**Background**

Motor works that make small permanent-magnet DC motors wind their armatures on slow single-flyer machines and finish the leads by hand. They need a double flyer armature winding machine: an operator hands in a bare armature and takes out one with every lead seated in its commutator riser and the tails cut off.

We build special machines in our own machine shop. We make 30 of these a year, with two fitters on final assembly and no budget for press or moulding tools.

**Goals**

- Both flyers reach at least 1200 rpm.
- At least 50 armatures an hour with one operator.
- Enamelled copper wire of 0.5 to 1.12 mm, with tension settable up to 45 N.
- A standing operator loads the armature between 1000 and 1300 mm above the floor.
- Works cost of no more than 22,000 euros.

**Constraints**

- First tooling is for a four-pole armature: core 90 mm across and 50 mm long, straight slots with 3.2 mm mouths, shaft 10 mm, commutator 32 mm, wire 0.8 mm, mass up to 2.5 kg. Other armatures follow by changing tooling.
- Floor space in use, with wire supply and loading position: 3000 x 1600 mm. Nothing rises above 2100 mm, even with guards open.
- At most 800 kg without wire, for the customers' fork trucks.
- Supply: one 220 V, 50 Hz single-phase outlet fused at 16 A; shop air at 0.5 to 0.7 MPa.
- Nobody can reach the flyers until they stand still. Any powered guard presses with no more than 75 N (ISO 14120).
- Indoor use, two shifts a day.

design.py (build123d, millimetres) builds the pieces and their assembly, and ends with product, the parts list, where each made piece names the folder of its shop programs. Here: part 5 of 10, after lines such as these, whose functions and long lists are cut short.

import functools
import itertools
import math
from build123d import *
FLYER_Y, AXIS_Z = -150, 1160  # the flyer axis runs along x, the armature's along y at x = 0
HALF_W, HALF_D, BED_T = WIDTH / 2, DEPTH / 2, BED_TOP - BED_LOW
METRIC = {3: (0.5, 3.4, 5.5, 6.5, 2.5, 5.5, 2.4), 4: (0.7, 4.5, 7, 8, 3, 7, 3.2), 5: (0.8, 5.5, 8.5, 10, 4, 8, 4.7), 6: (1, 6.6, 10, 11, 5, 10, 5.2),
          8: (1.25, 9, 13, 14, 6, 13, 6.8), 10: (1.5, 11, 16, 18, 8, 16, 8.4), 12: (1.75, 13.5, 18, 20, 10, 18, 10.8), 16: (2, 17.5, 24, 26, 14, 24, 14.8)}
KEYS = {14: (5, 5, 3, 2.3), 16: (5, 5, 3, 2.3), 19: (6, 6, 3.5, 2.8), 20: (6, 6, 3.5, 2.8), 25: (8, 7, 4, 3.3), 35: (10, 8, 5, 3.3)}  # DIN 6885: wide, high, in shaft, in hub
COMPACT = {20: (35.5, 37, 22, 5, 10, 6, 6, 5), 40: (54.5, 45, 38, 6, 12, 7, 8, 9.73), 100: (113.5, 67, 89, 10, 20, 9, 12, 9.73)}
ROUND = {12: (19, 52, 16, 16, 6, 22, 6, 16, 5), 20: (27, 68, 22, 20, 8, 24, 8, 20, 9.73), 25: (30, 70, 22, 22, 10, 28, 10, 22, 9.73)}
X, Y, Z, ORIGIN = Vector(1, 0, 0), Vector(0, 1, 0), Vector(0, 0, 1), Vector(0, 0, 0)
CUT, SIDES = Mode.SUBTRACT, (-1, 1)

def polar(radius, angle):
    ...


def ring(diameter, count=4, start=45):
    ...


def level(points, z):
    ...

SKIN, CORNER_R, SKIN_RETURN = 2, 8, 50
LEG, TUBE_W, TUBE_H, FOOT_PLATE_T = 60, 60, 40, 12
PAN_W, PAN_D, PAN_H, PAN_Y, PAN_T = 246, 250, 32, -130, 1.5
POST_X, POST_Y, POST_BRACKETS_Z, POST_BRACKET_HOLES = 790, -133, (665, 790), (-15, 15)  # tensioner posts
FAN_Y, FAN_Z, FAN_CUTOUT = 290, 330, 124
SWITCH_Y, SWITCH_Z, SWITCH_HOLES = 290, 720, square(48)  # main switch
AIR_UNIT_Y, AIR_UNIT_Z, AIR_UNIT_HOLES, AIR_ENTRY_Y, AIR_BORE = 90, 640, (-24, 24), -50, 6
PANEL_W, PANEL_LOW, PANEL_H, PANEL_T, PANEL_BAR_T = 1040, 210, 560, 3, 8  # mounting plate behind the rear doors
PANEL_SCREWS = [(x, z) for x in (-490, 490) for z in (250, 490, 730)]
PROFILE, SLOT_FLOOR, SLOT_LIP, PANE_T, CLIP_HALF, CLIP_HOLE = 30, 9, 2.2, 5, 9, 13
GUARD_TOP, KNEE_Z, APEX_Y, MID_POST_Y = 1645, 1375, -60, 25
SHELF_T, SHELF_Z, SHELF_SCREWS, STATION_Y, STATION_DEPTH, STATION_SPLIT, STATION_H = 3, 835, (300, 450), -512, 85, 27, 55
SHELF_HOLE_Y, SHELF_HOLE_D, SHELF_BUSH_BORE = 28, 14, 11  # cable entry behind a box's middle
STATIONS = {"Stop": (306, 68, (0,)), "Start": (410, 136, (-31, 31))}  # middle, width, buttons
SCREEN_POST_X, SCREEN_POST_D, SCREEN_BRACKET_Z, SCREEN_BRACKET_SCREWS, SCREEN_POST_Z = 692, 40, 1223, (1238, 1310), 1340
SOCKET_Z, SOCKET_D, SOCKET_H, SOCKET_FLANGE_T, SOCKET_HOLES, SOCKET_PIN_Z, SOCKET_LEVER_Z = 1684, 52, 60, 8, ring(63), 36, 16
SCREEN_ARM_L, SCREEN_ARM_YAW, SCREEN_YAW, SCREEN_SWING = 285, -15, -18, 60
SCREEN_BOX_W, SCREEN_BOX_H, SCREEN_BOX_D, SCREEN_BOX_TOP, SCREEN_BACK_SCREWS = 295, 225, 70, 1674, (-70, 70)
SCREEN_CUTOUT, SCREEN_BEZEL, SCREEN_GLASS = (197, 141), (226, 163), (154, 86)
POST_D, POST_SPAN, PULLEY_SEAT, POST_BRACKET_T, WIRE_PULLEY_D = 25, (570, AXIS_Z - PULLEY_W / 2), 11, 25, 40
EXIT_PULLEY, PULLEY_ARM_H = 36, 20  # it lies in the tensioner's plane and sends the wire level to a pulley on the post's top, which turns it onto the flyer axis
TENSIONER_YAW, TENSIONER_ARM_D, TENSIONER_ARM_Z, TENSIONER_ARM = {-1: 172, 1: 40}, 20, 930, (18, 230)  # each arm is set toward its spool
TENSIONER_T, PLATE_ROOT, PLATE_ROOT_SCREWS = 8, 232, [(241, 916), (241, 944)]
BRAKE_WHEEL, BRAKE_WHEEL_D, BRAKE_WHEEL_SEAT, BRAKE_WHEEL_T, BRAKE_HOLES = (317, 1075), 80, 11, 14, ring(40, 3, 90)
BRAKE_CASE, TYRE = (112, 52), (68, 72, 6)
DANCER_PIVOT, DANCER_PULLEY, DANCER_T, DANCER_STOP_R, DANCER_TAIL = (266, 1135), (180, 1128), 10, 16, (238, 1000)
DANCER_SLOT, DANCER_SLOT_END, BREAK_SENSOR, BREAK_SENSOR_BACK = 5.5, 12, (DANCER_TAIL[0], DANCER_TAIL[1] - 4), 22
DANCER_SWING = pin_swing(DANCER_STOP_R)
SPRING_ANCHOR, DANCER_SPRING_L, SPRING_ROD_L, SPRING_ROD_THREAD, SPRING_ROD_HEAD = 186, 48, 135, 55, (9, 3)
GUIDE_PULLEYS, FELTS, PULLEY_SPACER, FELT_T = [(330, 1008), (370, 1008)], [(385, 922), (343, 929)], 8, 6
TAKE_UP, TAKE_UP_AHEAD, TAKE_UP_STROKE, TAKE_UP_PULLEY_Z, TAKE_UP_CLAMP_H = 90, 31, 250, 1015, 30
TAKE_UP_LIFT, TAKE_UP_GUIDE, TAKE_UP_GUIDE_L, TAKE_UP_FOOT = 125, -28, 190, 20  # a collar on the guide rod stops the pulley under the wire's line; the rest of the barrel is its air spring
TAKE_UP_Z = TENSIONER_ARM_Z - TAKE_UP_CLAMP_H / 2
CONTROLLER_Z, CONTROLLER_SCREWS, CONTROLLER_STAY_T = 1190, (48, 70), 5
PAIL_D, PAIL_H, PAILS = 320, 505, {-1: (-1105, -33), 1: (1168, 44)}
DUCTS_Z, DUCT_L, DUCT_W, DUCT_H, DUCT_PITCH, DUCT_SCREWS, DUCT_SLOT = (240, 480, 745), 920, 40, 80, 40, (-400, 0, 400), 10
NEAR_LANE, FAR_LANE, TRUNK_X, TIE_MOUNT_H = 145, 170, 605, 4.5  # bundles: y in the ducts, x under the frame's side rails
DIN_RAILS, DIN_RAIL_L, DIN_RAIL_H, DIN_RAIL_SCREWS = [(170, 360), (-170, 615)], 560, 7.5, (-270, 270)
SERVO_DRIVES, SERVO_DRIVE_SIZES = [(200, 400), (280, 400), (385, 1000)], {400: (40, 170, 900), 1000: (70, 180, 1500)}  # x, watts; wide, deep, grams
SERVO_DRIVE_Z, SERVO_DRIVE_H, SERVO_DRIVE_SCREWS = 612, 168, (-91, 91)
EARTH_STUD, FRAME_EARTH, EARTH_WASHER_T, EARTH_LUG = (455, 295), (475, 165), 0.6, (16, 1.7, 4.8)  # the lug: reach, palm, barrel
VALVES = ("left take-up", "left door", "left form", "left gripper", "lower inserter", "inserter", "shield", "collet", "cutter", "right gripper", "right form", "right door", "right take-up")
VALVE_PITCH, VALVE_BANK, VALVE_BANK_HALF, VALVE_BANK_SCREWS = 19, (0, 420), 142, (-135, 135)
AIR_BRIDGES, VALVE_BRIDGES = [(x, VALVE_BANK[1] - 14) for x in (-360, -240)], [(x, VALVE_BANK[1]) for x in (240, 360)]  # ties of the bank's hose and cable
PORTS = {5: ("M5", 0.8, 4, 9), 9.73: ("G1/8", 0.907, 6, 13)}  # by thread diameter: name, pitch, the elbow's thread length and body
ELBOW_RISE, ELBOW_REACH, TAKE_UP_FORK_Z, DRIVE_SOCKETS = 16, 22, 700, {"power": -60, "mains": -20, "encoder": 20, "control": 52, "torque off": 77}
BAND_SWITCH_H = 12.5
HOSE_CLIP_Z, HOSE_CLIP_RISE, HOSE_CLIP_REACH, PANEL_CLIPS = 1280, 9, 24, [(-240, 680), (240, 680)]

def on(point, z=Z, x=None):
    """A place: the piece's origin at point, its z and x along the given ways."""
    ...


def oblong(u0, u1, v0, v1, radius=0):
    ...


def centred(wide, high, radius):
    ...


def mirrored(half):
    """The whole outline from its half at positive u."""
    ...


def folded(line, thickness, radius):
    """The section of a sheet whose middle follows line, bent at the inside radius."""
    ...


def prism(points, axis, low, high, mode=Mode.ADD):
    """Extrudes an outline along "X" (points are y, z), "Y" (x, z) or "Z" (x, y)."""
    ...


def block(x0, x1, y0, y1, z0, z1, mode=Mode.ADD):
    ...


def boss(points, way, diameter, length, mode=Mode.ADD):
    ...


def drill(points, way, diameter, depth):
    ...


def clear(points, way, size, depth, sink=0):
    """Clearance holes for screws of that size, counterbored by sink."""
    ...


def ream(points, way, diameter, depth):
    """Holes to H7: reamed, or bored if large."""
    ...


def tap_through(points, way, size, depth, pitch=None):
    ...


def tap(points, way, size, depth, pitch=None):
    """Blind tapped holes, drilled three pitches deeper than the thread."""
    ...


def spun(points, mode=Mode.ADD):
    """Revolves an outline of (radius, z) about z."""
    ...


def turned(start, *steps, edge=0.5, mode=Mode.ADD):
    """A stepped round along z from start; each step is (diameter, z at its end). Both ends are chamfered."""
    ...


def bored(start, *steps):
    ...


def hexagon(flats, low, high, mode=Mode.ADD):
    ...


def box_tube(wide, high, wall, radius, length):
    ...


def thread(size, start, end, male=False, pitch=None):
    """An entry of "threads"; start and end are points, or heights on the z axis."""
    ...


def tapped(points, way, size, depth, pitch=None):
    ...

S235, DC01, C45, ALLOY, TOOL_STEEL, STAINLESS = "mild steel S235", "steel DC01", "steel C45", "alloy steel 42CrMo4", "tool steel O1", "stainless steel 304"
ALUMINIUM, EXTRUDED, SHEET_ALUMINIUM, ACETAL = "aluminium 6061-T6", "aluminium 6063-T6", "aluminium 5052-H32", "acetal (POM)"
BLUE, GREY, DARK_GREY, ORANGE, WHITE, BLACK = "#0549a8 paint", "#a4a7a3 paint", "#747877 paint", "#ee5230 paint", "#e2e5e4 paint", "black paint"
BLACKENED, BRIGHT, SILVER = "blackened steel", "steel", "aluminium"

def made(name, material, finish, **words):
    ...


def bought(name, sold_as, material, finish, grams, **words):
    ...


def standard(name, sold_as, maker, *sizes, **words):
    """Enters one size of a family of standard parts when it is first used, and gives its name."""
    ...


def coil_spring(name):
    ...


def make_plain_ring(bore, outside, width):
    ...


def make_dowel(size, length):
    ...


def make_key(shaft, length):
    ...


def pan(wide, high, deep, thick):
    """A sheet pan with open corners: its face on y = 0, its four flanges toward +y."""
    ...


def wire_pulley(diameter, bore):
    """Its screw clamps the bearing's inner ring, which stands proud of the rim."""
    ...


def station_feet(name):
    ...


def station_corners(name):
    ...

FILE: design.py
@bought("Shelf bush", "push-in cable bush, hole 14, bore 11", "PA6", "black plastic", 0.5)
def make_shelf_bush():
    with BuildPart() as p:
        turned(-SHELF_T - 1.5, (SHELF_HOLE_D + 3, -SHELF_T), (SHELF_HOLE_D, 0))
        bored(-SHELF_T - 1.5, (SHELF_BUSH_BORE, 0))
    return p.part


def station_shell(name, low, high, floor):
    x, y = STATIONS[name][1] / 2, STATION_DEPTH / 2
    prism(oblong(-x, x, -y, y, 5), "Z", low, high)
    prism(oblong(2.5 - x, x - 2.5, 2.5 - y, y - 2.5, 2.5), "Z", low + floor, high + floor, CUT)
    boss(level(station_corners(name), low), Z, 12, high - low)


def make_station_base(name):
    with BuildPart() as p:
        station_shell(name, 0, STATION_SPLIT, 3)
        drill(level(station_corners(name), STATION_SPLIT), -Z, 4, 12)
        clear(level(station_feet(name), 0), Z, 4, 3)
        drill([(0, SHELF_HOLE_Y, 0)], Z, SHELF_BUSH_BORE, 3)  # membrane entry
    return p.part


def make_station_lid(name):
    with BuildPart() as p:
        station_shell(name, STATION_SPLIT, STATION_H, -3)
        fillet(p.faces().sort_by(Axis.Z)[-1].edges(), 2)
        clear(level(station_corners(name), STATION_H), -Z, 4, STATION_H, 7)
        drill([(x, 0, STATION_H) for x in STATIONS[name][2]], -Z, 22.3, 3)  # 22 hole
    return p.part


def make_button_body():
    with BuildPart() as p:
        turned(-22, (22, 0), (29, 10), edge=1)
        block(-9, 9, -6, 6, -44, -22)  # contact block
        bored(-8, (16.2, 10))
    return p.part


@bought("Button nut", "ring nut M22 x 1 for a push button", "PA6", "black plastic", 3, threads=[thread(22, 0, 7, pitch=1)])
def make_button_nut():
    return make_plain_ring(22, 29, 7)


def make_button_head(diameter, top, grip):
    with BuildPart() as p:
        spun([(0, -4), (8, -4), (8, 14), (diameter / 2, 14), (diameter / 2, top, (top - 14) / 2), (0, top)])
        if grip:
            prism(oblong(-3.5, 3.5, -13, 13, 3), "Z", top - 1, top + grip)
    return p.part


BUTTONS = {"Emergency stop": ("mushroom emergency stop 40 for a 22 hole, latching, 2 NC 24 V", "#d0202c plastic", (40, 28, 0)),
           "Start button": ("push button for a 22 hole, 1 NO 24 V", "#12a070 plastic", (22, 17, 0)),
           "Mode selector": ("selector for a 22 hole, two positions, 1 NO 24 V", "black plastic", (24, 17, 12)),
           "Reset button": ("blue push button for a 22 hole, 1 NO 24 V", "#1c5fc8 plastic", (22, 17, 0))}


# ---- Screen
BRACKET_BOSS_Z, SWIVEL_SLOT = SCREEN_POST_Z - SCREEN_BRACKET_Z - 5, 6.1
POST_SLOT_Z, NECK_SLOT_Z = (SOCKET_Z + SOCKET_PIN_Z - z for z in (SCREEN_POST_Z, SCREEN_BOX_TOP))


@made("Screen bracket", ALUMINIUM, BLACK)
def make_screen_bracket():
    """Its back lies on x = 0."""
    post, top, seat = SCREEN_POST_X - HALF_W, KNEE_Z - SCREEN_BRACKET_Z, SCREEN_POST_Z - SCREEN_BRACKET_Z
    with BuildPart() as p:
        prism([(0, 0), (14, 0), (post + 8, seat - 50, 20), (post + 8, BRACKET_BOSS_Z, 7), (post + 16, BRACKET_BOSS_Z), (post + 16, top), (0, top)], "Y", -PROFILE / 2, PROFILE / 2)
        with BuildSketch(Plane.XY.offset(BRACKET_BOSS_Z)) as head:
            Rectangle(post, PROFILE, align=(Align.MIN, Align.CENTER))
            with Locations((post, 0)):
                Circle(29)
            fillet(head.vertices().group_by(Axis.X)[1], 10)
        extrude(amount=top - BRACKET_BOSS_Z)
        ream([(post, 0, seat)], Z, SCREEN_POST_D, top - seat)
        drill([(post + 6, 0, 0)], Z, 18, seat)  # cables
        for z in SCREEN_BRACKET_SCREWS:
            clear([(post + 8, 0, z - SCREEN_BRACKET_Z)], -X, 6, post + 8, post)
        tap_through([(post, 0, z) for z in (seat + 9, top - 9)], Y, 8, 30)
    return p.part


def swivel_slot(height):
    """The socket's pin runs in it: it keeps the socket on and ends its swing."""
    with Locations(*[Rot(0, 0, k * SCREEN_SWING) for k in SIDES]):
        drill([(0, 0, height)], Y, SWIVEL_SLOT, SCREEN_POST_D)
    prism([(0, 0), *[polar(SCREEN_POST_D, 90 + k * SCREEN_SWING) for k in (-1, 0, 1)]], "Z", height - SWIVEL_SLOT / 2, height + SWIVEL_SLOT / 2, CUT)


@made("Screen post", STAINLESS, "stainless steel")
def make_screen_post():
    with BuildPart() as p:
        spun(oblong(15, SCREEN_POST_D / 2 - 0.03, 0, SOCKET_Z + SOCKET_H - SOCKET_FLANGE_T - SCREEN_POST_Z))
        swivel_slot(POST_SLOT_Z)
    return p.part


@made("Screen socket", ALUMINIUM, BLACK)
def make_screen_socket():
    with BuildPart() as p:
        turned(0, (SOCKET_D, SOCKET_H - SOCKET_FLANGE_T), (76, SOCKET_H), edge=1)
        bored(0, (SCREEN_POST_D, SOCKET_H - SOCKET_FLANGE_T), (30, SOCKET_H))
        clear(level(SOCKET_HOLES, SOCKET_H), -Z, 5, SOCKET_FLANGE_T)
        ream([(0, 0, SOCKET_PIN_Z)], Y, 6, SOCKET_D)
        tap_through([(0, 0, SOCKET_LEVER_Z)], -X, 8, SOCKET_D)
    return p.part


@made("Screen neck", ALUMINIUM, BLACK)
def make_screen_neck():
    gap = SOCKET_Z - SCREEN_BOX_TOP
    with BuildPart() as p:
        turned(0, (76, 8), (60, gap - 0.1), (SCREEN_POST_D - 0.06, gap + SOCKET_H - SOCKET_FLANGE_T - 1), edge=1)
        bored(0, (30, gap + SOCKET_H))
        tap_through(level(ring(68, 4, 45 + SCREEN_YAW), 0), Z, 5, 8)
        swivel_slot(NECK_SLOT_Z)
    return p.part


@bought("Clamp lever", "adjustable clamp lever 63, stud M8 x 10 with brass tip", "zinc", BLACK, 70, threads=[thread(8, 0, 10, True)])
def make_clamp_lever():
    with BuildPart() as p:
        turned(0, (8, 10), (13, 16), (18, 36), edge=1)
        prism([(0, 24), (63, 42, 2), (63, 49, 2), (0, 35)], "Y", -4.5, 4.5)
    return p.part


@made("Screen arm", S235, WHITE)
def make_screen_arm():
    """The tube runs along z, its underside at -y."""
    with BuildPart() as p:
        box_tube(TUBE_W, TUBE_H, 3, 4, SCREEN_ARM_L + 76)
        for z in (38, 38 + SCREEN_ARM_L):
            drill([(0, 0, z)], -Y, 30, TUBE_H)
            tap_through([(u, 0, z + v) for u, v in SOCKET_HOLES], -Y, 5, TUBE_H)
    return p.part


@bought("Arm plug", "ribbed plug for tube 60 x 40 x 3", "HDPE", "white plastic", 14)
def make_arm_plug():
    with BuildPart() as p:
        prism(oblong(-TUBE_W / 2, TUBE_W / 2, -TUBE_H / 2, TUBE_H / 2, 4), "Z", -3, 0)
        box_tube(TUBE_W - 6, TUBE_H - 6, 2, 3, 10)
    return p.part


@made("Screen box", DC01, WHITE)
def make_screen_box():
    with BuildPart() as p:
        pan(SCREEN_BOX_W, SCREEN_BOX_H, SCREEN_BOX_D, PAN_T)
        prism(centred(*SCREEN_CUTOUT, 1), "Y", 0, PAN_T, CUT)
        drill([(0, SCREEN_BOX_D / 2, 0)], Z, 30, SCREEN_BOX_H)
        clear([(x, SCREEN_BOX_D / 2 + y, 0) for x, y in ring(68)], Z, 5, SCREEN_BOX_H)
        clear([(-SCREEN_BOX_W / 2, SCREEN_BOX_D - 10, z) for z in SCREEN_BACK_SCREWS], X, 4, SCREEN_BOX_W)
    return p.part


@made("Screen back", DC01, WHITE)
def make_screen_back():
    x, z = SCREEN_BOX_W / 2 - PAN_T - SKIN / 2, SCREEN_BOX_H / 2 - PAN_T - 0.5
    with BuildPart() as p:
        prism(folded([(-x, -18), (-x, -SKIN / 2), (x, -SKIN / 2), (x, -18)], SKIN, SKIN), "Z", -z, z)
        tap_through([(-SCREEN_BOX_W / 2, -10, z) for z in SCREEN_BACK_SCREWS], X, 4, SCREEN_BOX_W)
    return p.part


TOUCH_SCREEN = "touch panel 7 inch, 24 V 8 W, with a fixing clip on each side"


@bought("Touch screen", TOUCH_SCREEN, "ABS", "#4a4d52 plastic", 750)
def make_touch_screen():
    with BuildPart() as p:
        prism(centred(*SCREEN_BEZEL, 4), "Y", -6, 0)
        chamfer(p.faces().sort_by(Axis.Y)[0].edges(), 2)
        prism(centred(SCREEN_BEZEL[0] - 24, SCREEN_BEZEL[1] - 24, 3), "Y", -6, -5, CUT)
        prism(centred(*SCREEN_GLASS, 0), "Y", -5, -3, CUT)
        prism(centred(*SCREEN_CUTOUT, 1), "Y", 0, 32)
    return p.part


@bought("Touch screen glass", TOUCH_SCREEN, "glass", "#58cdf0 plastic", 60)
def make_touch_screen_glass():
    with BuildPart() as p:
        prism(centred(*SCREEN_GLASS, 0), "Y", -4.5, -3)
    return p.part


# ---- Tensioners
@made("Post bracket", ALUMINIUM, BLACK)
def make_post_bracket():
    """The post's axis is z."""
    reach = POST_X - HALF_W
    with BuildPart() as p:
        prism([(-reach, -24), (24, -24, 23), (24, 24, 23), (-reach, 24)], "Z", -POST_BRACKET_T / 2, POST_BRACKET_T / 2)
        ream([(0, 0, -POST_BRACKET_T / 2)], Z, POST_D, POST_BRACKET_T)
        tap([(-reach, y, 0) for y in POST_BRACKET_HOLES], X, 8, 20)
        tap_through([ORIGIN], X, 8, 24)
    return p.part


EXIT_PULLEY_Z = AXIS_Z - WIRE_PULLEY_D / 2 + 2


@made("Tensioner post", C45, "chrome")
def make_tensioner_post():
    length = POST_SPAN[1] - POST_SPAN[0]
    with BuildPart() as p:
        turned(0, (POST_D - 0.06, length), edge=1)
        tap([(0, 0, length)], -Z, 5, 11)
    return p.part


@made("Pulley arm", ALUMINIUM, SILVER)
def make_pulley_arm():
    half = [(-20, 19, 18), (8, 19, 6), (16, PULLEY_SEAT, 6), (EXIT_PULLEY + 9, PULLEY_SEAT, 3)]
    with BuildPart() as p:
        prism([(x, -y, r) for x, y, r in half] + half[::-1], "Z", -PULLEY_ARM_H / 2, PULLEY_ARM_H / 2)
        ream([(0, 0, -PULLEY_ARM_H / 2)], Z, POST_D, PULLEY_ARM_H)
        tap_through([ORIGIN], -X, 8, 20)
        tap_through([(EXIT_PULLEY, -PULLEY_SEAT, 0)], Y, 5, 2 * PULLEY_SEAT)
    return p.part


@made("Arm hub", ALUMINIUM, SILVER)
def make_arm_hub():
    with BuildPart() as p:
        prism([(-22, -20, 19), (48, -20, 3), (48, 20, 3), (-22, 20, 19)], "Z", -16, 16)
        ream([(0, 0, -16)], Z, POST_D, 32)
        ream([(TENSIONER_ARM[0], 0, 0)], X, TENSIONER_ARM_D, 40)
        tap_through([ORIGIN], -X, 8, 22)
        tap_through([(34, 0, 0)], Z, 6, 16)
    return p.part


@made("Tensioner arm", C45, "chrome")
def make_tensioner_arm():
    return make_dowel(TENSIONER_ARM_D - 0.06, TENSIONER_ARM[1] - TENSIONER_ARM[0])


@made("Tensioner fork", ALUMINIUM, BLACK)
def make_tensioner_fork():
    """The arm ends on x = 0."""
    with BuildPart() as p:
        prism(oblong(-20, 18, -25, 25, 4), "Y", -14, 14)
        ream([ORIGIN], -X, TENSIONER_ARM_D, 20)
        block(PLATE_ROOT - TENSIONER_ARM[1], 18, -TENSIONER_T / 2, TENSIONER_T / 2, -25, 25, CUT)
        screws = [(a - TENSIONER_ARM[1], 0, z - TENSIONER_ARM_Z) for a, z in PLATE_ROOT_SCREWS]
        clear(screws, -Y, 5, 14)
        tap_through(screws, Y, 5, 14)
        tap_through([(-10, 0, 0)], Z, 6, 25)
    return p.part


def dancer_stop():
    return DANCER_PIVOT[0] + DANCER_STOP_R, DANCER_PIVOT[1]


@made("Tensioner plate", ALUMINIUM, SILVER)
def make_tensioner_plate():
    shape = [(PLATE_ROOT, 897, 3), (345, 897), (402, 905, 8), (402, 942, 8), (352, 960, 8), (387, 995, 8), (387, 1025, 8), (354, 1042, 8), (340, 1108, 20), (292, 1152, 10), (254, 1152, 8),
             (246, 1009, 6), (SPRING_ANCHOR - 10, 1009, 6), (SPRING_ANCHOR - 10, 991, 6), (PLATE_ROOT, 980, 8)]
    with BuildPart() as p:
        prism(shape, "Y", -TENSIONER_T / 2, TENSIONER_T / 2)
        holes = [(drill, PLATE_ROOT_SCREWS + [(SPRING_ANCHOR, DANCER_TAIL[1])], 5.5), (drill, [BRAKE_WHEEL], 16), (drill, [(BRAKE_WHEEL[0] + u, BRAKE_WHEEL[1] + v) for u, v in BRAKE_HOLES], 4.5),
                 (tap_through, FELTS + [DANCER_PIVOT], 6), (tap_through, GUIDE_PULLEYS, 5), (ream, [dancer_stop()], 5)]
        for hole, points, diameter in holes:
            hole([(a, -TENSIONER_T / 2, z) for a, z in points], Y, diameter, TENSIONER_T)
        tap_through([(BREAK_SENSOR[0], -TENSIONER_T / 2, BREAK_SENSOR[1])], Y, 8, TENSIONER_T, 1)
    return p.part


@bought("Wire break sensor", "inductive sensor M8 x 1 for all metals, 30 long, 24 V two-wire, with lock nut", STAINLESS, "stainless steel", 12, threads=[thread(8, 0.3 - TENSIONER_T, 0, True, 1)])
def make_wire_break_sensor():
    """Sees the dancer's tail when the wire no longer pulls it from its stop."""
    with BuildPart() as p:
        turned(0.3 - TENSIONER_T, (8, BREAK_SENSOR_BACK))
        hexagon(13, 0, 4)
    return p.part


HYSTERESIS_BRAKE = "hysteresis brake 24 V 8 W, 2 N m"  # up to 55 N in the wire


@bought("Tension brake case", HYSTERESIS_BRAKE, S235, BLACKENED, 2900, threads=tapped(level(BRAKE_HOLES, 0), -Z, 4, 9))
def make_tension_brake_case():
    with BuildPart() as p:
        turned(-BRAKE_CASE[1], (BRAKE_CASE[0], 0), edge=2)
        bored(-40, (12.1, 0))
        drill(level(BRAKE_HOLES, 0), -Z, 4, 9)
    return p.part


WHEEL_SHOULDER = TENSIONER_T / 2 + BRAKE_WHEEL_SEAT


@bought("Tension brake shaft", HYSTERESIS_BRAKE, C45, BRIGHT, 55, threads=[thread(4, WHEEL_SHOULDER + BRAKE_WHEEL_T - 1, WHEEL_SHOULDER + 1)])
def make_tension_brake_shaft():
    end = WHEEL_SHOULDER + BRAKE_WHEEL_T - 1
    with BuildPart() as p:
        turned(-39, (12, WHEEL_SHOULDER), (10, end))
        block(4, 6, -5, 5, WHEEL_SHOULDER, end, CUT)
        drill([(0, 0, end)], -Z, 4, 12)
    return p.part


@made("Brake wheel", ALUMINIUM, BLACK)
def make_brake_wheel():
    r, floor, lip = BRAKE_WHEEL_D / 2, TYRE[0] / 2, (BRAKE_WHEEL_T - TYRE[2]) / 2
    with BuildPart() as p:
        spun([(0, 0), (r, 0), (r, lip), (floor, lip), (floor, BRAKE_WHEEL_T - lip), (r, BRAKE_WHEEL_T - lip), (r, BRAKE_WHEEL_T), (0, BRAKE_WHEEL_T)])
        with BuildSketch():
            Circle(5.01)
            with Locations((9.02, 0)):
                Rectangle(10, 10, mode=CUT)  # drives on the shaft's flat
            with Locations((3, 2.6), (3, -2.6)):
                Circle(1.5)
        extrude(amount=BRAKE_WHEEL_T, mode=CUT)
    return p.part


@bought("Wheel tyre", "endless flat polyurethane band 68 x 72 x 6, 70 Shore A", "rubber PU", "black rubber", 3)
def make_wheel_tyre():
    """The wire lies on it for a turn and a fifth."""
    return make_plain_ring(*TYRE)


@made("Wheel cap", "brass C360", "brass")
def make_wheel_cap():
    with BuildPart() as p:
        turned(0, (56, 8), edge=1)
        clear([(0, 0, 8)], -Z, 4, 8, 4)
    return p.part


@made("Dancer", ALUMINIUM, "#44474a paint")
def make_dancer():
    """The pivot is y."""
    (pulley_a, pulley_z), (tail_a, tail_z) = ((a - DANCER_PIVOT[0], z - DANCER_PIVOT[1]) for a, z in (DANCER_PULLEY, DANCER_TAIL))
    half, (stop_a, stop_z) = DANCER_T / 2 - 0.05, polar(DANCER_STOP_R, -DANCER_SWING / 2)
    with BuildPart() as p:
        prism([(24, -15, 3), (24, 17, 3), (pulley_a - 10, pulley_z + 13, 8), (pulley_a - 10, pulley_z - 13, 8), (tail_a - 4, -18, 4), (tail_a - 4, tail_z - 10),
               (tail_a + 4, tail_z - 10), (tail_a + 4, -17, 4)], "Y", -half, half)
        block(tail_a - 4, tail_a + 4, -DANCER_SLOT / 2, DANCER_SLOT / 2, tail_z - 10, tail_z + DANCER_SLOT_END, CUT)  # straddles the spring's rod
        for hole, a, z, diameter in ((ream, 0, 0, 8), (drill, stop_a, stop_z, 8), (tap_through, pulley_a, pulley_z, 5)):
            hole([(a, -half, z)], Y, diameter, DANCER_T)
    return p.part


@made("Spring anchor", C45, BLACKENED, threads=[thread(5, -TENSIONER_T - 6, -TENSIONER_T + 1, True), *tapped([(-10, 0, DANCER_T / 2)], X, 5, 15)])
def make_spring_anchor():
    with BuildPart() as p:
        turned(-TENSIONER_T - 6, (5, 1))
        block(-10, 5, -6, 6, 0, DANCER_T + 1)
        tap_through([(-10, 0, DANCER_T / 2)], X, 5, 15)
    return p.part


@made("Dancer spring", "spring steel", BLACKENED)
def make_dancer_spring():
    return coil_spring("Dancer spring")


@made("Spring rod", STAINLESS, BRIGHT, threads=[thread(5, -SPRING_ROD_L, SPRING_ROD_THREAD - SPRING_ROD_L, True)])
def make_spring_rod():
    with BuildPart() as p:
        turned(-SPRING_ROD_L, (5, 0), SPRING_ROD_HEAD, edge=0)  # screws into the anchor to set the spring; the wing nut locks it
    return p.part


@bought("Wing nut", "plastic wing nut M5, 26 across", "PA6", "black plastic", 4, threads=[thread(5, 0, 8)])
def make_wing_nut():
    with BuildPart() as p:
        turned(0, (9.6, 8))
        prism(mirrored([(4, 1), (13, 6, 2), (13, 14, 3), (4, 8)]), "Y", -1.2, 1.2)
        bored(0, (5, 14))
    return p.part


@bought("Wire pulley", "ceramic-coated wire pulley 40 x 12 with ball bearing, bore 6", ALUMINIUM, SILVER, 28)
def make_wire_pulley():
    return wire_pulley(WIRE_PULLEY_D, 6.02)


@made("Pulley spacer", ALUMINIUM, SILVER)
def make_pulley_spacer():
    return make_plain_ring(6.2, 16, PULLEY_SPACER)


@bought("Felt pad", "wool felt disc 28 x 6, hole 6", "felt", "#3a3632 plastic", 1)
def make_felt_pad():
    return make_plain_ring(6.2, 28, FELT_T)


@bought("Felt knob", "knurled knob 30 with stud M6 x 28", "PA6", "black plastic", 20, threads=[thread(6, -28, -18, True)])
def make_felt_knob():
    with BuildPart() as p:
        turned(-28, (6, 0), (28, 3), (14, 18), (30, 32), edge=1)
        drill(level(ring(32, 12), 18), Z, 5, 14)
    return p.part


@made("Take-up clamp", ALUMINIUM, BLACK)
def make_take_up_clamp():
    """The arm's axis is x."""
    half = TAKE_UP_CLAMP_H / 2
    with BuildPart() as p:
        prism([(-17, 24), (17, 24), (17, -TAKE_UP_AHEAD - 17, 12), (TAKE_UP_GUIDE - 10, -TAKE_UP_AHEAD - 17, 12), (TAKE_UP_GUIDE - 10, 11 - TAKE_UP_AHEAD, 8), (-17, 11 - TAKE_UP_AHEAD, 7)], "Z", -half, half)
        ream([(TAKE_UP_GUIDE, -TAKE_UP_AHEAD, -half)], Z, 12, TAKE_UP_CLAMP_H)
        ream([(-17, 0, 0)], X, TENSIONER_ARM_D, 34)
        tap_through([(0, -TAKE_UP_AHEAD, -half)], Z, ROUND[25][2], TAKE_UP_CLAMP_H, 1.5)
        tap_through([ORIGIN], Z, 6, half)
        tap_through([(k * 9, 24, 0) for k in SIDES], -Y, 5, 24)
    return p.part


TAKE_UP_HEAD_Z = TAKE_UP_Z + ROUND[25][5] + 5


@made("Take-up head", ALUMINIUM, BLACK)
def make_take_up_head():
    height = TAKE_UP_PULLEY_Z - TAKE_UP_HEAD_Z
    with BuildPart() as p:
        prism([(11, 0), (11, height + 11, 10), (-11, height + 11, 10), (-11, TAKE_UP_FOOT, 7), (TAKE_UP_GUIDE - 9, TAKE_UP_FOOT, 3), (TAKE_UP_GUIDE - 9, 0)], "Y", -8, 8)
        ream([(TAKE_UP_GUIDE, 0, 0)], Z, 8 - 0.03, TAKE_UP_FOOT)  # the guide rod is pressed in
        tap([ORIGIN], Z, 10, 20, 1.25)
        tap_through([(0, -8, height)], Y, 5, 16)
    return p.part


@bought("Take-up guide", f"hardened and ground shaft 8 m6 x {TAKE_UP_GUIDE_L}", "bearing steel", "chrome", 75)
def make_take_up_guide():
    return make_dowel(8, TAKE_UP_GUIDE_L)


@bought("Take-up collar", "clamp collar with its screw, bore 8, 20 x 9", C45, BLACKENED, 17)
def make_take_up_collar():
    with BuildPart() as p:
        spun(oblong(4, 10, 0, 9))
        block(-10, 0, -0.5, 0.5, 0, 9, CUT)
    return p.part


@made("Controller stay", S235, BLACK)
def make_controller_stay():
    y, top = 24 + CONTROLLER_STAY_T / 2, CONTROLLER_Z - TENSIONER_ARM_Z
    with BuildPart() as p:
        prism(folded([(y, -15), (y, top - CONTROLLER_STAY_T / 2), (80, top - CONTROLLER_STAY_T / 2)], CONTROLLER_STAY_T, CONTROLLER_STAY_T), "X", -17, 17)
        clear([(k * 9, 24, 0) for k in SIDES], Y, 5, CONTROLLER_STAY_T)
        clear([(0, y, top) for y in CONTROLLER_SCREWS], -Z, 5, CONTROLLER_STAY_T)
    return p.part


@bought("Tension controller", "two-channel current controller for hysteresis brakes, 24 V 1 A", SHEET_ALUMINIUM, BLACK, 550, threads=tapped([(0, y, 0) for y in CONTROLLER_SCREWS], Z, 5, 13))
def make_tension_controller():
    with BuildPart() as p:
        prism(oblong(-60, 60, 0, 95, 8), "Y", 10, 85)
        boss([(0, 10, 60)], -Y, 26, 14)  # setting knob
        drill([(0, y, 0) for y in CONTROLLER_SCREWS], Z, 5, 13)
    return p.part


@bought("Wire pail", "clear pay-off pail for wire spools, 320 x 505", "acrylic", "clear", 2100)
def make_wire_pail():
    with BuildPart() as p:
        turned(0, (PAIL_D, PAIL_H))
        bored(4, (PAIL_D - 6, PAIL_H))
    return p.part


def make_spool(flange, high):
    with BuildPart() as p:
        turned(0, (flange, 16), (110, high - 16), (flange, high), edge=3)
        bored(0, (36, high))
        drill(level(ring(0.6 * flange, 6), high), -Z, flange / 4, 8)
    return p.part


# ---- Controls and air; each device has its back on z = 0, and y up
def panel_holes():
    ducts = [(x, z) for x in DUCT_SCREWS for z in DUCTS_Z]
    rails = [(x + u, z) for x, z in DIN_RAILS for u in DIN_RAIL_SCREWS]
    drives = [(x, SERVO_DRIVE_Z + v) for x, _ in SERVO_DRIVES for v in SERVO_DRIVE_SCREWS]
    return ducts + rails + drives + [(VALVE_BANK[0] + u, VALVE_BANK[1]) for u in VALVE_BANK_SCREWS] + [EARTH_STUD] + PANEL_CLIPS


@made("Mounting plate", "galvanised steel DX51D", "zinc steel")
def make_mounting_plate():
    with BuildPart() as p:
        prism(oblong(-PANEL_W / 2, PANEL_W / 2, PANEL_LOW, PANEL_LOW + PANEL_H, 5), "Y", 0, PANEL_T)
        clear([(x, 0, z) for x, z in PANEL_SCREWS], Y, 6, PANEL_T)
        tap_through([(x, 0, z) for x, z in panel_holes()], Y, 5, PANEL_T)
        with BuildSketch(Plane.XZ):
            with Locations(*AIR_BRIDGES, *VALVE_BRIDGES):
                with GridLocations(0, 10, 1, 2):
                    SlotOverall(10, 4)  # a bridge for a cable tie stays between each pair
        extrude(amount=-PANEL_T, mode=CUT)
    return p.part


@bought("Wiring duct", "slotted wiring duct 40 x 80, cut to 920", "PVC", "#8d9092 plastic", 520)
def make_wiring_duct():
    with BuildPart() as p:
        block(-DUCT_L / 2, DUCT_L / 2, -DUCT_W / 2, DUCT_W / 2, 0, DUCT_H)
        block(-DUCT_L / 2, DUCT_L / 2, 2 - DUCT_W / 2, DUCT_W / 2 - 2, 2, DUCT_H, CUT)
        with Locations((0, 0, DUCT_H)):
            with GridLocations(DUCT_PITCH, 0, DUCT_L // DUCT_PITCH - 1, 1):
                Box(12, DUCT_W, 2 * DUCT_H - 24, mode=CUT)
        clear([ORIGIN], Z, 5, 2)
        with BuildSketch():
            with Locations(*[(x, 0) for x in DUCT_SCREWS if x]):
                SlotOverall(DUCT_SLOT, METRIC[5][1])  # the middle screw locates it; the outer two pass oblong holes of its floor
        extrude(amount=2, mode=CUT)
    return p.part


@bought("Duct lid", "snap-on lid for a wiring duct 40 wide, cut to 460", "PVC", "#8d9092 plastic", 50)
def make_duct_lid():
    with BuildPart() as p:
        prism(oblong(-DUCT_W / 2 - 1.5, DUCT_W / 2 + 1.5, -4, 1.5, 0.5), "X", -DUCT_L / 4, DUCT_L / 4)
        block(-DUCT_L / 4, DUCT_L / 4, -DUCT_W / 2, DUCT_W / 2, -4, 0, CUT)
    return p.part


@bought("Tie mount", "self-adhesive cable tie mount 20 x 20", "PA6", "black plastic", 1)
def make_tie_mount():
    """The bundle runs along x."""
    with BuildPart() as p:
        prism(centred(20, 20, 2), "Z", 0, 1.5)
        block(-4, 4, -3, 3, 0, TIE_MOUNT_H)
        block(-2.5, 2.5, -3, 3, 1.5, 3.3, CUT)
    return p.part


@bought("Earth washer", "serrated lock washer DIN 6798 A, 5.3", "spring steel", "zinc steel", 0.3)
def make_earth_washer():
    return make_plain_ring(5.3, 10, EARTH_WASHER_T)


@bought("Earth lug", "bare ring terminal 4 mm2, M5", "copper", "tin", 1.9)
def make_earth_lug():
    reach, palm, barrel = EARTH_LUG
    with BuildPart() as p:
        prism([(-4.25, -4.25, 4.2), (4.25, -4.25), (10, -1.5), (10, 1.5), (4.25, 4.25), (-4.25, 4.25, 4.2)], "Z", 0, palm)
        boss([(reach, 0, barrel / 2 + 0.1)], -X, barrel, 8)
        drill([(reach, 0, barrel / 2 + 0.1)], -X, 3.1, 7)
        bored(0, (5.3, palm))
    return p.part


@bought("Device rail", "top-hat rail TH35 x 7.5, cut to 560", "galvanised steel DX51D", "zinc steel", 190)
def make_device_rail():
    with BuildPart() as p:
        prism(mirrored([(13.5, 0), (13.5, DIN_RAIL_H - 1), (17.5, DIN_RAIL_H - 1), (17.5, DIN_RAIL_H), (12.5, DIN_RAIL_H), (12.5, 1)]), "X", -DIN_RAIL_L / 2, DIN_RAIL_L / 2)
        clear([(x, 0, 0) for x in DIN_RAIL_SCREWS], Z, 5, 1)
    return p.part


def make_device(wide, high, deep, terminals):
    with BuildPart() as p:
        prism(mirrored([(high / 2, -5), (high / 2, 0.7 * deep), (high / 2 - 14, 0.7 * deep), (high / 2 - 14, deep)]), "X", -wide / 2, wide / 2)
        block(-wide, wide, -17.5, 17.5, -5, 0, CUT)  # rail TH35
        with Locations((0, 0, 0.45 * deep)):
            with GridLocations(wide / terminals, high, terminals, 2):
                Box(min(3.5, wide / terminals - 0.7), 18, 3.5, mode=CUT)  # the mouths of the cage clamps
    return p.part


def make_servo_drive(watts):
    wide, deep, _ = SERVO_DRIVE_SIZES[watts]
    with BuildPart() as p:
        prism(centred(wide, SERVO_DRIVE_H + 28, 3), "Z", 0, 3)
        block(-wide / 2, wide / 2, -SERVO_DRIVE_H / 2, SERVO_DRIVE_H / 2, 0, deep)
        with Locations((wide / 2, 0, deep / 2 - 20)):
            with Locations(*[(0, 0, 12 * k) for k in range(-4, 5)]):
                Box(16, SERVO_DRIVE_H, 8, mode=CUT)  # heat sink
        for y in DRIVE_SOCKETS.values():
            half = min(14, SERVO_DRIVE_H / 2 - abs(y) - 2)
            block(-8, 8, y - half, y + half, deep, deep + 3)
        clear([(0, y, 0) for y in SERVO_DRIVE_SCREWS], Z, 5, 3)
    return p.part

def valve_port(valve, port):
    return (VALVES.index(valve) - (len(VALVES) - 1) / 2) * VALVE_PITCH, 8 * port, 62


@bought("Valve bank", "manifold with thirteen 5/2 solenoid valves 24 V 2.5 W, pressure regulators on the two end stations, push-in ports 6, silencers", ALUMINIUM, SILVER, 2280)
def make_valve_bank():
    with BuildPart() as p:
        block(-VALVE_BANK_HALF, VALVE_BANK_HALF, -29, 29, 0, 25)
        for valve in VALVES:
            x = valve_port(valve, 0)[0]
            block(x - 9, x + 9, -28, 70, 25, 52)
            boss([valve_port(valve, k) for k in SIDES], -Z, 12, 10)
            drill([valve_port(valve, k) for k in SIDES], -Z, 6, 14)
        boss([(valve_port(valve, 0)[0], -28, 38) for valve in (VALVES[0], VALVES[-1])], -Y, 16, 26)  # the take-ups' regulators
        boss([(-VALVE_BANK_HALF, -14, 12)], -X, 15, 12)  # supply, 8 mm tube
        drill([(-VALVE_BANK_HALF - 12, -14, 12)], X, 8, 14)
        clear([(x, 0, 25) for x in VALVE_BANK_SCREWS], -Z, 5, 25, 5)
    return p.part


@bought("Air unit", "filter, regulator and lubricator G1/4 with gauge, 24 V soft-start dump valve and pressure switch, 0.5 to 0.7 MPa", "aluminium A380", "#c9ced2 paint", 750,
        threads=tapped([(0, y, 0) for y in AIR_UNIT_HOLES], Z, 5, 9))
def make_air_unit():
    with BuildPart() as p:
        block(-12, 12, -32, 32, 0, 12)
        prism(oblong(-20, 20, 10, 50, 4), "X", -62, 62)
        boss([(x, -20, 30) for x in (-41, 0)], -Y, 34, 75)  # bowls
        boss([(x, 20, 30) for x in (-41, 41)], Y, 28, 45)  # knob and coil
        boss([(-41, 0, 50)], Z, 40, 18)  # gauge
        for side in SIDES:
            drill([(side * 62, 0, 30)], X * -side, 8, 14)
        drill([(-62, 0, 30)], X, AIR_BORE, 124)
        drill([(0, y, 0) for y in AIR_UNIT_HOLES], Z, 5, 9)
    return p.part


def make_port_elbow(port):
    with BuildPart() as p:
        turned(-PORTS[port][2], (port, 0), (PORTS[port][3], 8), (13, 24), (8, 31))
        boss([(0, 0, ELBOW_RISE)], X, 12, ELBOW_REACH)
        drill([(ELBOW_REACH, 0, ELBOW_RISE)], -X, 6, 14)
        drill([(0, 0, ELBOW_RISE)], X, 2, 9)
        bored(-6, (port / 2, ELBOW_RISE + 2))
    return p.part


def port_elbow(port):
    name, pitch, length, _ = PORTS[port]
    return standard("Small port elbow" if port == 5 else "Port elbow", f"one-way flow control elbow {name} for 6 mm tube", make_port_elbow, port,
                    material="brass C360", finish="nickel", grams=18, threads=[thread(port, -length, 0, True, pitch)])


@bought("Hose clip", "nylon cable clip for a bundle of 15, M5", "PA6", "black plastic", 3)
def make_hose_clip():
    with BuildPart() as p:
        block(-6, HOSE_CLIP_REACH, -6, 6, 0, 2)
        boss([(HOSE_CLIP_REACH, -6, HOSE_CLIP_RISE)], Y, 2 * HOSE_CLIP_RISE - 0.2, 12)
        drill([(HOSE_CLIP_REACH, -6, HOSE_CLIP_RISE)], Y, 14, 12)
        clear([ORIGIN], Z, 5, 2)
    return p.part


def make_band_switch(bore):
    """It stands at +y of the barrel, and senses the piston on z = 0."""
    barrel = bore + 1.5
    with BuildPart() as p:
        turned(-2, (barrel + 6.5, 12))
        block(-7, 7, 0, barrel / 2 + BAND_SWITCH_H, -6.5, 16)
        bored(-7, (barrel, 16))
        block(-barrel / 2, barrel / 2, -20, 0, -7, 16, CUT)
    return p.part


def band_switch(bore):
    return standard({25: "Take-up switch", 20: "Gripper switch"}[bore], f"reed switch 24 V with band clip for a round cylinder {bore}", make_band_switch, bore,
                    material="PA6", finish="black plastic", grams=18)


@bought("Cylinder switch", "reed switch 24 V with clip for a cylinder's groove, upright lead", "PA6", "black plastic", 2)
def make_cylinder_switch():
    """The cylinder's face lies on z = 0."""
    with BuildPart() as p:
        prism([(-11, -3.5), (11, -3.5), (11, 4, 1), (5, 4, 1), (5, 1), (-11, 1, 0.8)], "Y", -2.6, 2.6)
    return p.part


def louvre(deep):
    with BuildPart() as p:
        prism(centred(150, 150, 5), "Z", 0, 7)
        prism(centred(FAN_CUTOUT, FAN_CUTOUT, 0), "Z", -deep, 0)
        bored(-deep, (116, 0))
        with GridLocations(0, 13, 1, 9):
            Box(116, 7, 14, mode=CUT)
    return p.part


@bought("Filter fan", "clip-in filter fan 230 V 19 W, 55 m3/h, cut-out 124", "ABS", "#c9ced2 plastic", 750)
def make_filter_fan():
    return louvre(58)


@bought("Outlet filter", "clip-in outlet filter, cut-out 124", "ABS", "#c9ced2 plastic", 160)
def make_outlet_filter():
    return louvre(22)


MAIN_SWITCH = "lockable main switch 2 pole 230 V 25 A, front plate 64"


@bought("Main switch body", MAIN_SWITCH, "PA6", "black plastic", 150, threads=tapped(level(SWITCH_HOLES, 0), -Z, 4, 10))
def make_main_switch_body():
    with BuildPart() as p:
        prism(centred(58, 58, 3), "Z", -55, 0)
        drill(level(SWITCH_HOLES, 0), -Z, 4, 10)
        bored(-20, (8.1, 0))
        for side in SIDES:
            drill([(k * 9, side * 29, -40) for k in SIDES], Y * -side, 4, 9)  # terminals
    return p.part


@bought("Main switch plate", MAIN_SWITCH, "PA6", "#e8c410 plastic", 20)
def make_main_switch_plate():
    with BuildPart() as p:
        prism(centred(64, 64, 4), "Z", 0, 6)
        clear(level(SWITCH_HOLES, 0), Z, 4, 6)
        bored(0, (8.1, 6))
    return p.part


@bought("Main switch handle", MAIN_SWITCH, "PA6", "#d0202c plastic", 25)
def make_main_switch_handle():
    with BuildPart() as p:
        turned(-20, (8, 6), (48, 16), edge=1)
        prism(centred(12, 50, 4), "Z", 15, 34)
    return p.part


@bought("Mains gland", "cable gland M20 x 1.5 for 6 to 12 mm cable", "PA6", "black plastic", 12, threads=[thread(20, -10, 0, True, 1.5)])
def make_mains_gland():
    with BuildPart() as p:
        turned(-10, (20, 0), (23, 26), edge=1.5)
        hexagon(24, 0, 6)
        bored(-10, (10, 26))
    return p.part


@bought("Gland nut", "lock nut M20 x 1.5 for a cable gland", "PA6", "black plastic", 3, threads=[thread(20, 0, 6, pitch=1.5)])
def make_gland_nut():
    with BuildPart() as p:
        hexagon(26, 0, 6)
        bored(0, (20, 6))
    return p.part


def make_grommet(hole):
    with BuildPart() as p:
        turned(-SKIN - 2, (hole + 1.6, -SKIN), (hole, 0), (hole + 5, 2))
        bored(-SKIN - 2, (hole - 5, 2))
    return p.part


def grommet(hole):
    return standard(f"Grommet {hole}", f"rubber grommet for a hole of {hole} in 2 mm sheet", make_grommet, hole, material="rubber", finish="black rubber")


# ---- Fitting: every copy is placed, given to its body and entered in the order of assembly
PLACES, AIR_PORTS, LEADS, HOSE_CLIPS, GUARD_SWITCHES, SILL_TIES, BODIES, ORDER = {}, {}, {}, {}, {}, {}, {"frame": []}, []
JOINS, JOINTS, STOPS, LOOPS, COUPLES, FOLLOWERS, SPRINGS, DRIVES, CABLES, HARNESSES = ([] for _ in range(10))
HAND = {-1: "left", 1: "right"}


class Bench:
    """A frame in which pieces are fitted, with the body that they belong to and the list of steps that they join."""

    def __init__(self, frame=Location(), body="frame", steps=ORDER, access=()):
        self.frame, self.body, self.steps, self.access = frame, body, steps, access

    def at(self, place=Location(), body=None):
        return Bench(self.frame * place, body or self.body, self.steps, self.access)

    def reached(self, *access):
        """The same bench inside a housing: what is fitted comes in by way of these points of the machine, the innermost first."""
        return Bench(self.frame, self.body, self.steps, access)

    def aside(self):
        return Bench(self.frame, self.body, [])

    def point(self, point):
        return [round(v, 4) for v in (self.frame * Location(point)).position]

    def way(self, way):
        return [round(v, 6) for v in (self.frame * Location(way)).position - self.frame.position]

    def put(self, piece, place=Location(), body=None):
        PLACES.setdefault(piece, []).append(self.frame * place)
        BODIES.setdefault(body or self.body, []).append(name := f"{piece}-{len(PLACES[piece])}")
        return name

    def step(self, names, way=None, travel=0, **words):
        if not self.access:
            self.steps.append({"put": list(names), **({} if way is None else {"from": self.way(way), "travel": travel}), **words})
            return names
        for name in names:
            seat = placed(name).frame.position
            points = [seat, seat + Vector(self.way(way)) * travel, *map(Vector, self.access)]
            self.steps.append({"put": [name], "path": [machine.way(b - a) for a, b in zip(points, points[1:])]})
        return names

    def fit(self, piece, place=Location(), way=None, travel=50, body=None, **joins):
        """Fits one copy, which comes from way; joins are given as press=copy, weld=[copies] and so on."""
        name = self.step([self.put(piece, place, body)], way, travel)[0]
        JOINS.extend([name, other, kind] for kind, others in joins.items() for other in ([others] if isinstance(others, str) else others))
        return name

    def fit_all(self, piece, places, way=None, travel=50, **joins):
        names = self.step([self.put(piece, place) for place in places], way, travel)
        JOINS.extend([name, other, kind] for kind, other in joins.items() for name in names)
        return names

    def unit(self, pieces, place, bodies, way, travel, shift=Location()):
        """Fits the two parts of a bought unit in one step; shift is where the second stands in the first."""
        return self.step([self.put(pieces[0], place, bodies[0]), self.put(pieces[1], place * shift, bodies[1])], way, travel)

    def screws(self, piece, points, out, sunk=0):
        """Screws whose heads bear at points, sunk so far below what surrounds them, and face out."""
        return self.fit_all(piece, [on(p, out) for p in points], out, int(piece.rpartition("x")[2]) + sunk + (13 if "Shoulder" in piece else 1))

    def key(self, shaft, length, middle, copy):
        """A parallel key in the seat at +y of a shaft along z."""
        wide, high, deep, _ = KEYS[shaft]
        piece = standard(f"Key {wide}x{high}x{length}", f"parallel key DIN 6885 A, {wide} x {high} x {length}", make_key, shaft, length, material=C45, finish=BRIGHT)
        return self.fit(piece, Pos(0, shaft / 2 - deep, middle), Y, high + 2, press=copy)

    def bring(self, name, group, way=None, travel=0, **words):
        self.steps.append({"group": name, "steps": group.steps})
        self.step(["@" + name], way, travel, **words)

    def joint(self, name, kind, moves, at, axis, span=None, **words):
        JOINTS.append({"name": name, "type": kind, "on": self.body, "moves": moves, "at": self.point(at), "axis": self.way(axis), **({"range": list(span)} if span else {}), **words})

    def cylinder(self, name, pair, moves, at, axis, span, newtons, speed, stop=None):
        """A slide that an air cylinder drives from end to end, or until the two copies of stop meet; newtons at 6 bar."""
        self.joint(name, "slide", moves, at, axis, span)
        STOPS.extend({"joint": name, "at": end, "between": between or pair[::-1]} for end, between in zip(span, (None, stop)))
        DRIVES.append({"joint": name, "by": pair, "rated": newtons, "peak": round(newtons * 7 / 6), "speed": speed, "brake": False})


def placed(copy):
    """A bench in the frame of a copy."""
    piece, _, number = copy.rpartition("-")
    return Bench(PLACES[piece][int(number) - 1])


def fit_elbows(bench, valve, cylinder, ports, size, angles):
    """Screws an elbow into each port; an angle turns its outlet from the rod's way toward the cylinder's +x."""
    for line, port, angle in zip("AB", ports, angles):
        along, across = polar(1, angle)
        seat = Bench(placed(cylinder).frame * on(port, -Y, Vector(across, 0, along)), "frame", bench.steps)
        AIR_PORTS[valve, line] = {"on": seat.fit(port_elbow(size), Location(), Z, 10), "by": "fitting", "at": seat.point((ELBOW_REACH, 0, ELBOW_RISE)), "out": seat.way(X)}


def fit_groove_switch(bench, signal, cylinder, bore, face, depth):
    """Clips a switch into the groove in that face of a compact cylinder, depth behind its front."""
    seat = Bench(placed(cylinder).frame * on(face * (COMPACT[bore][0] / 2) - Z * depth, face, -Z), "frame", bench.steps)
    LEADS[signal] = {"on": seat.fit("Cylinder switch", Location(), Z, 8, clamp=cylinder), "by": "lead", "at": seat.point((8, 0, 4)), "out": seat.way(Z)}


def fit_band_switch(bench, signal, cylinder, bore, stroke, side):
    """Clips a switch onto that side of a round cylinder, over the piston when the rod is in."""
    seat = Bench(placed(cylinder).frame * on(Z * (25 - ROUND[bore][1] - stroke), Z, side.cross(Z)), "frame", bench.steps)
    LEADS[signal] = {"on": seat.fit(band_switch(bore), Location(), Y, 25, clamp=cylinder), "by": "lead", "at": seat.point((0, (bore + 1.5) / 2 + BAND_SWITCH_H, 10)), "out": seat.way(Y)}
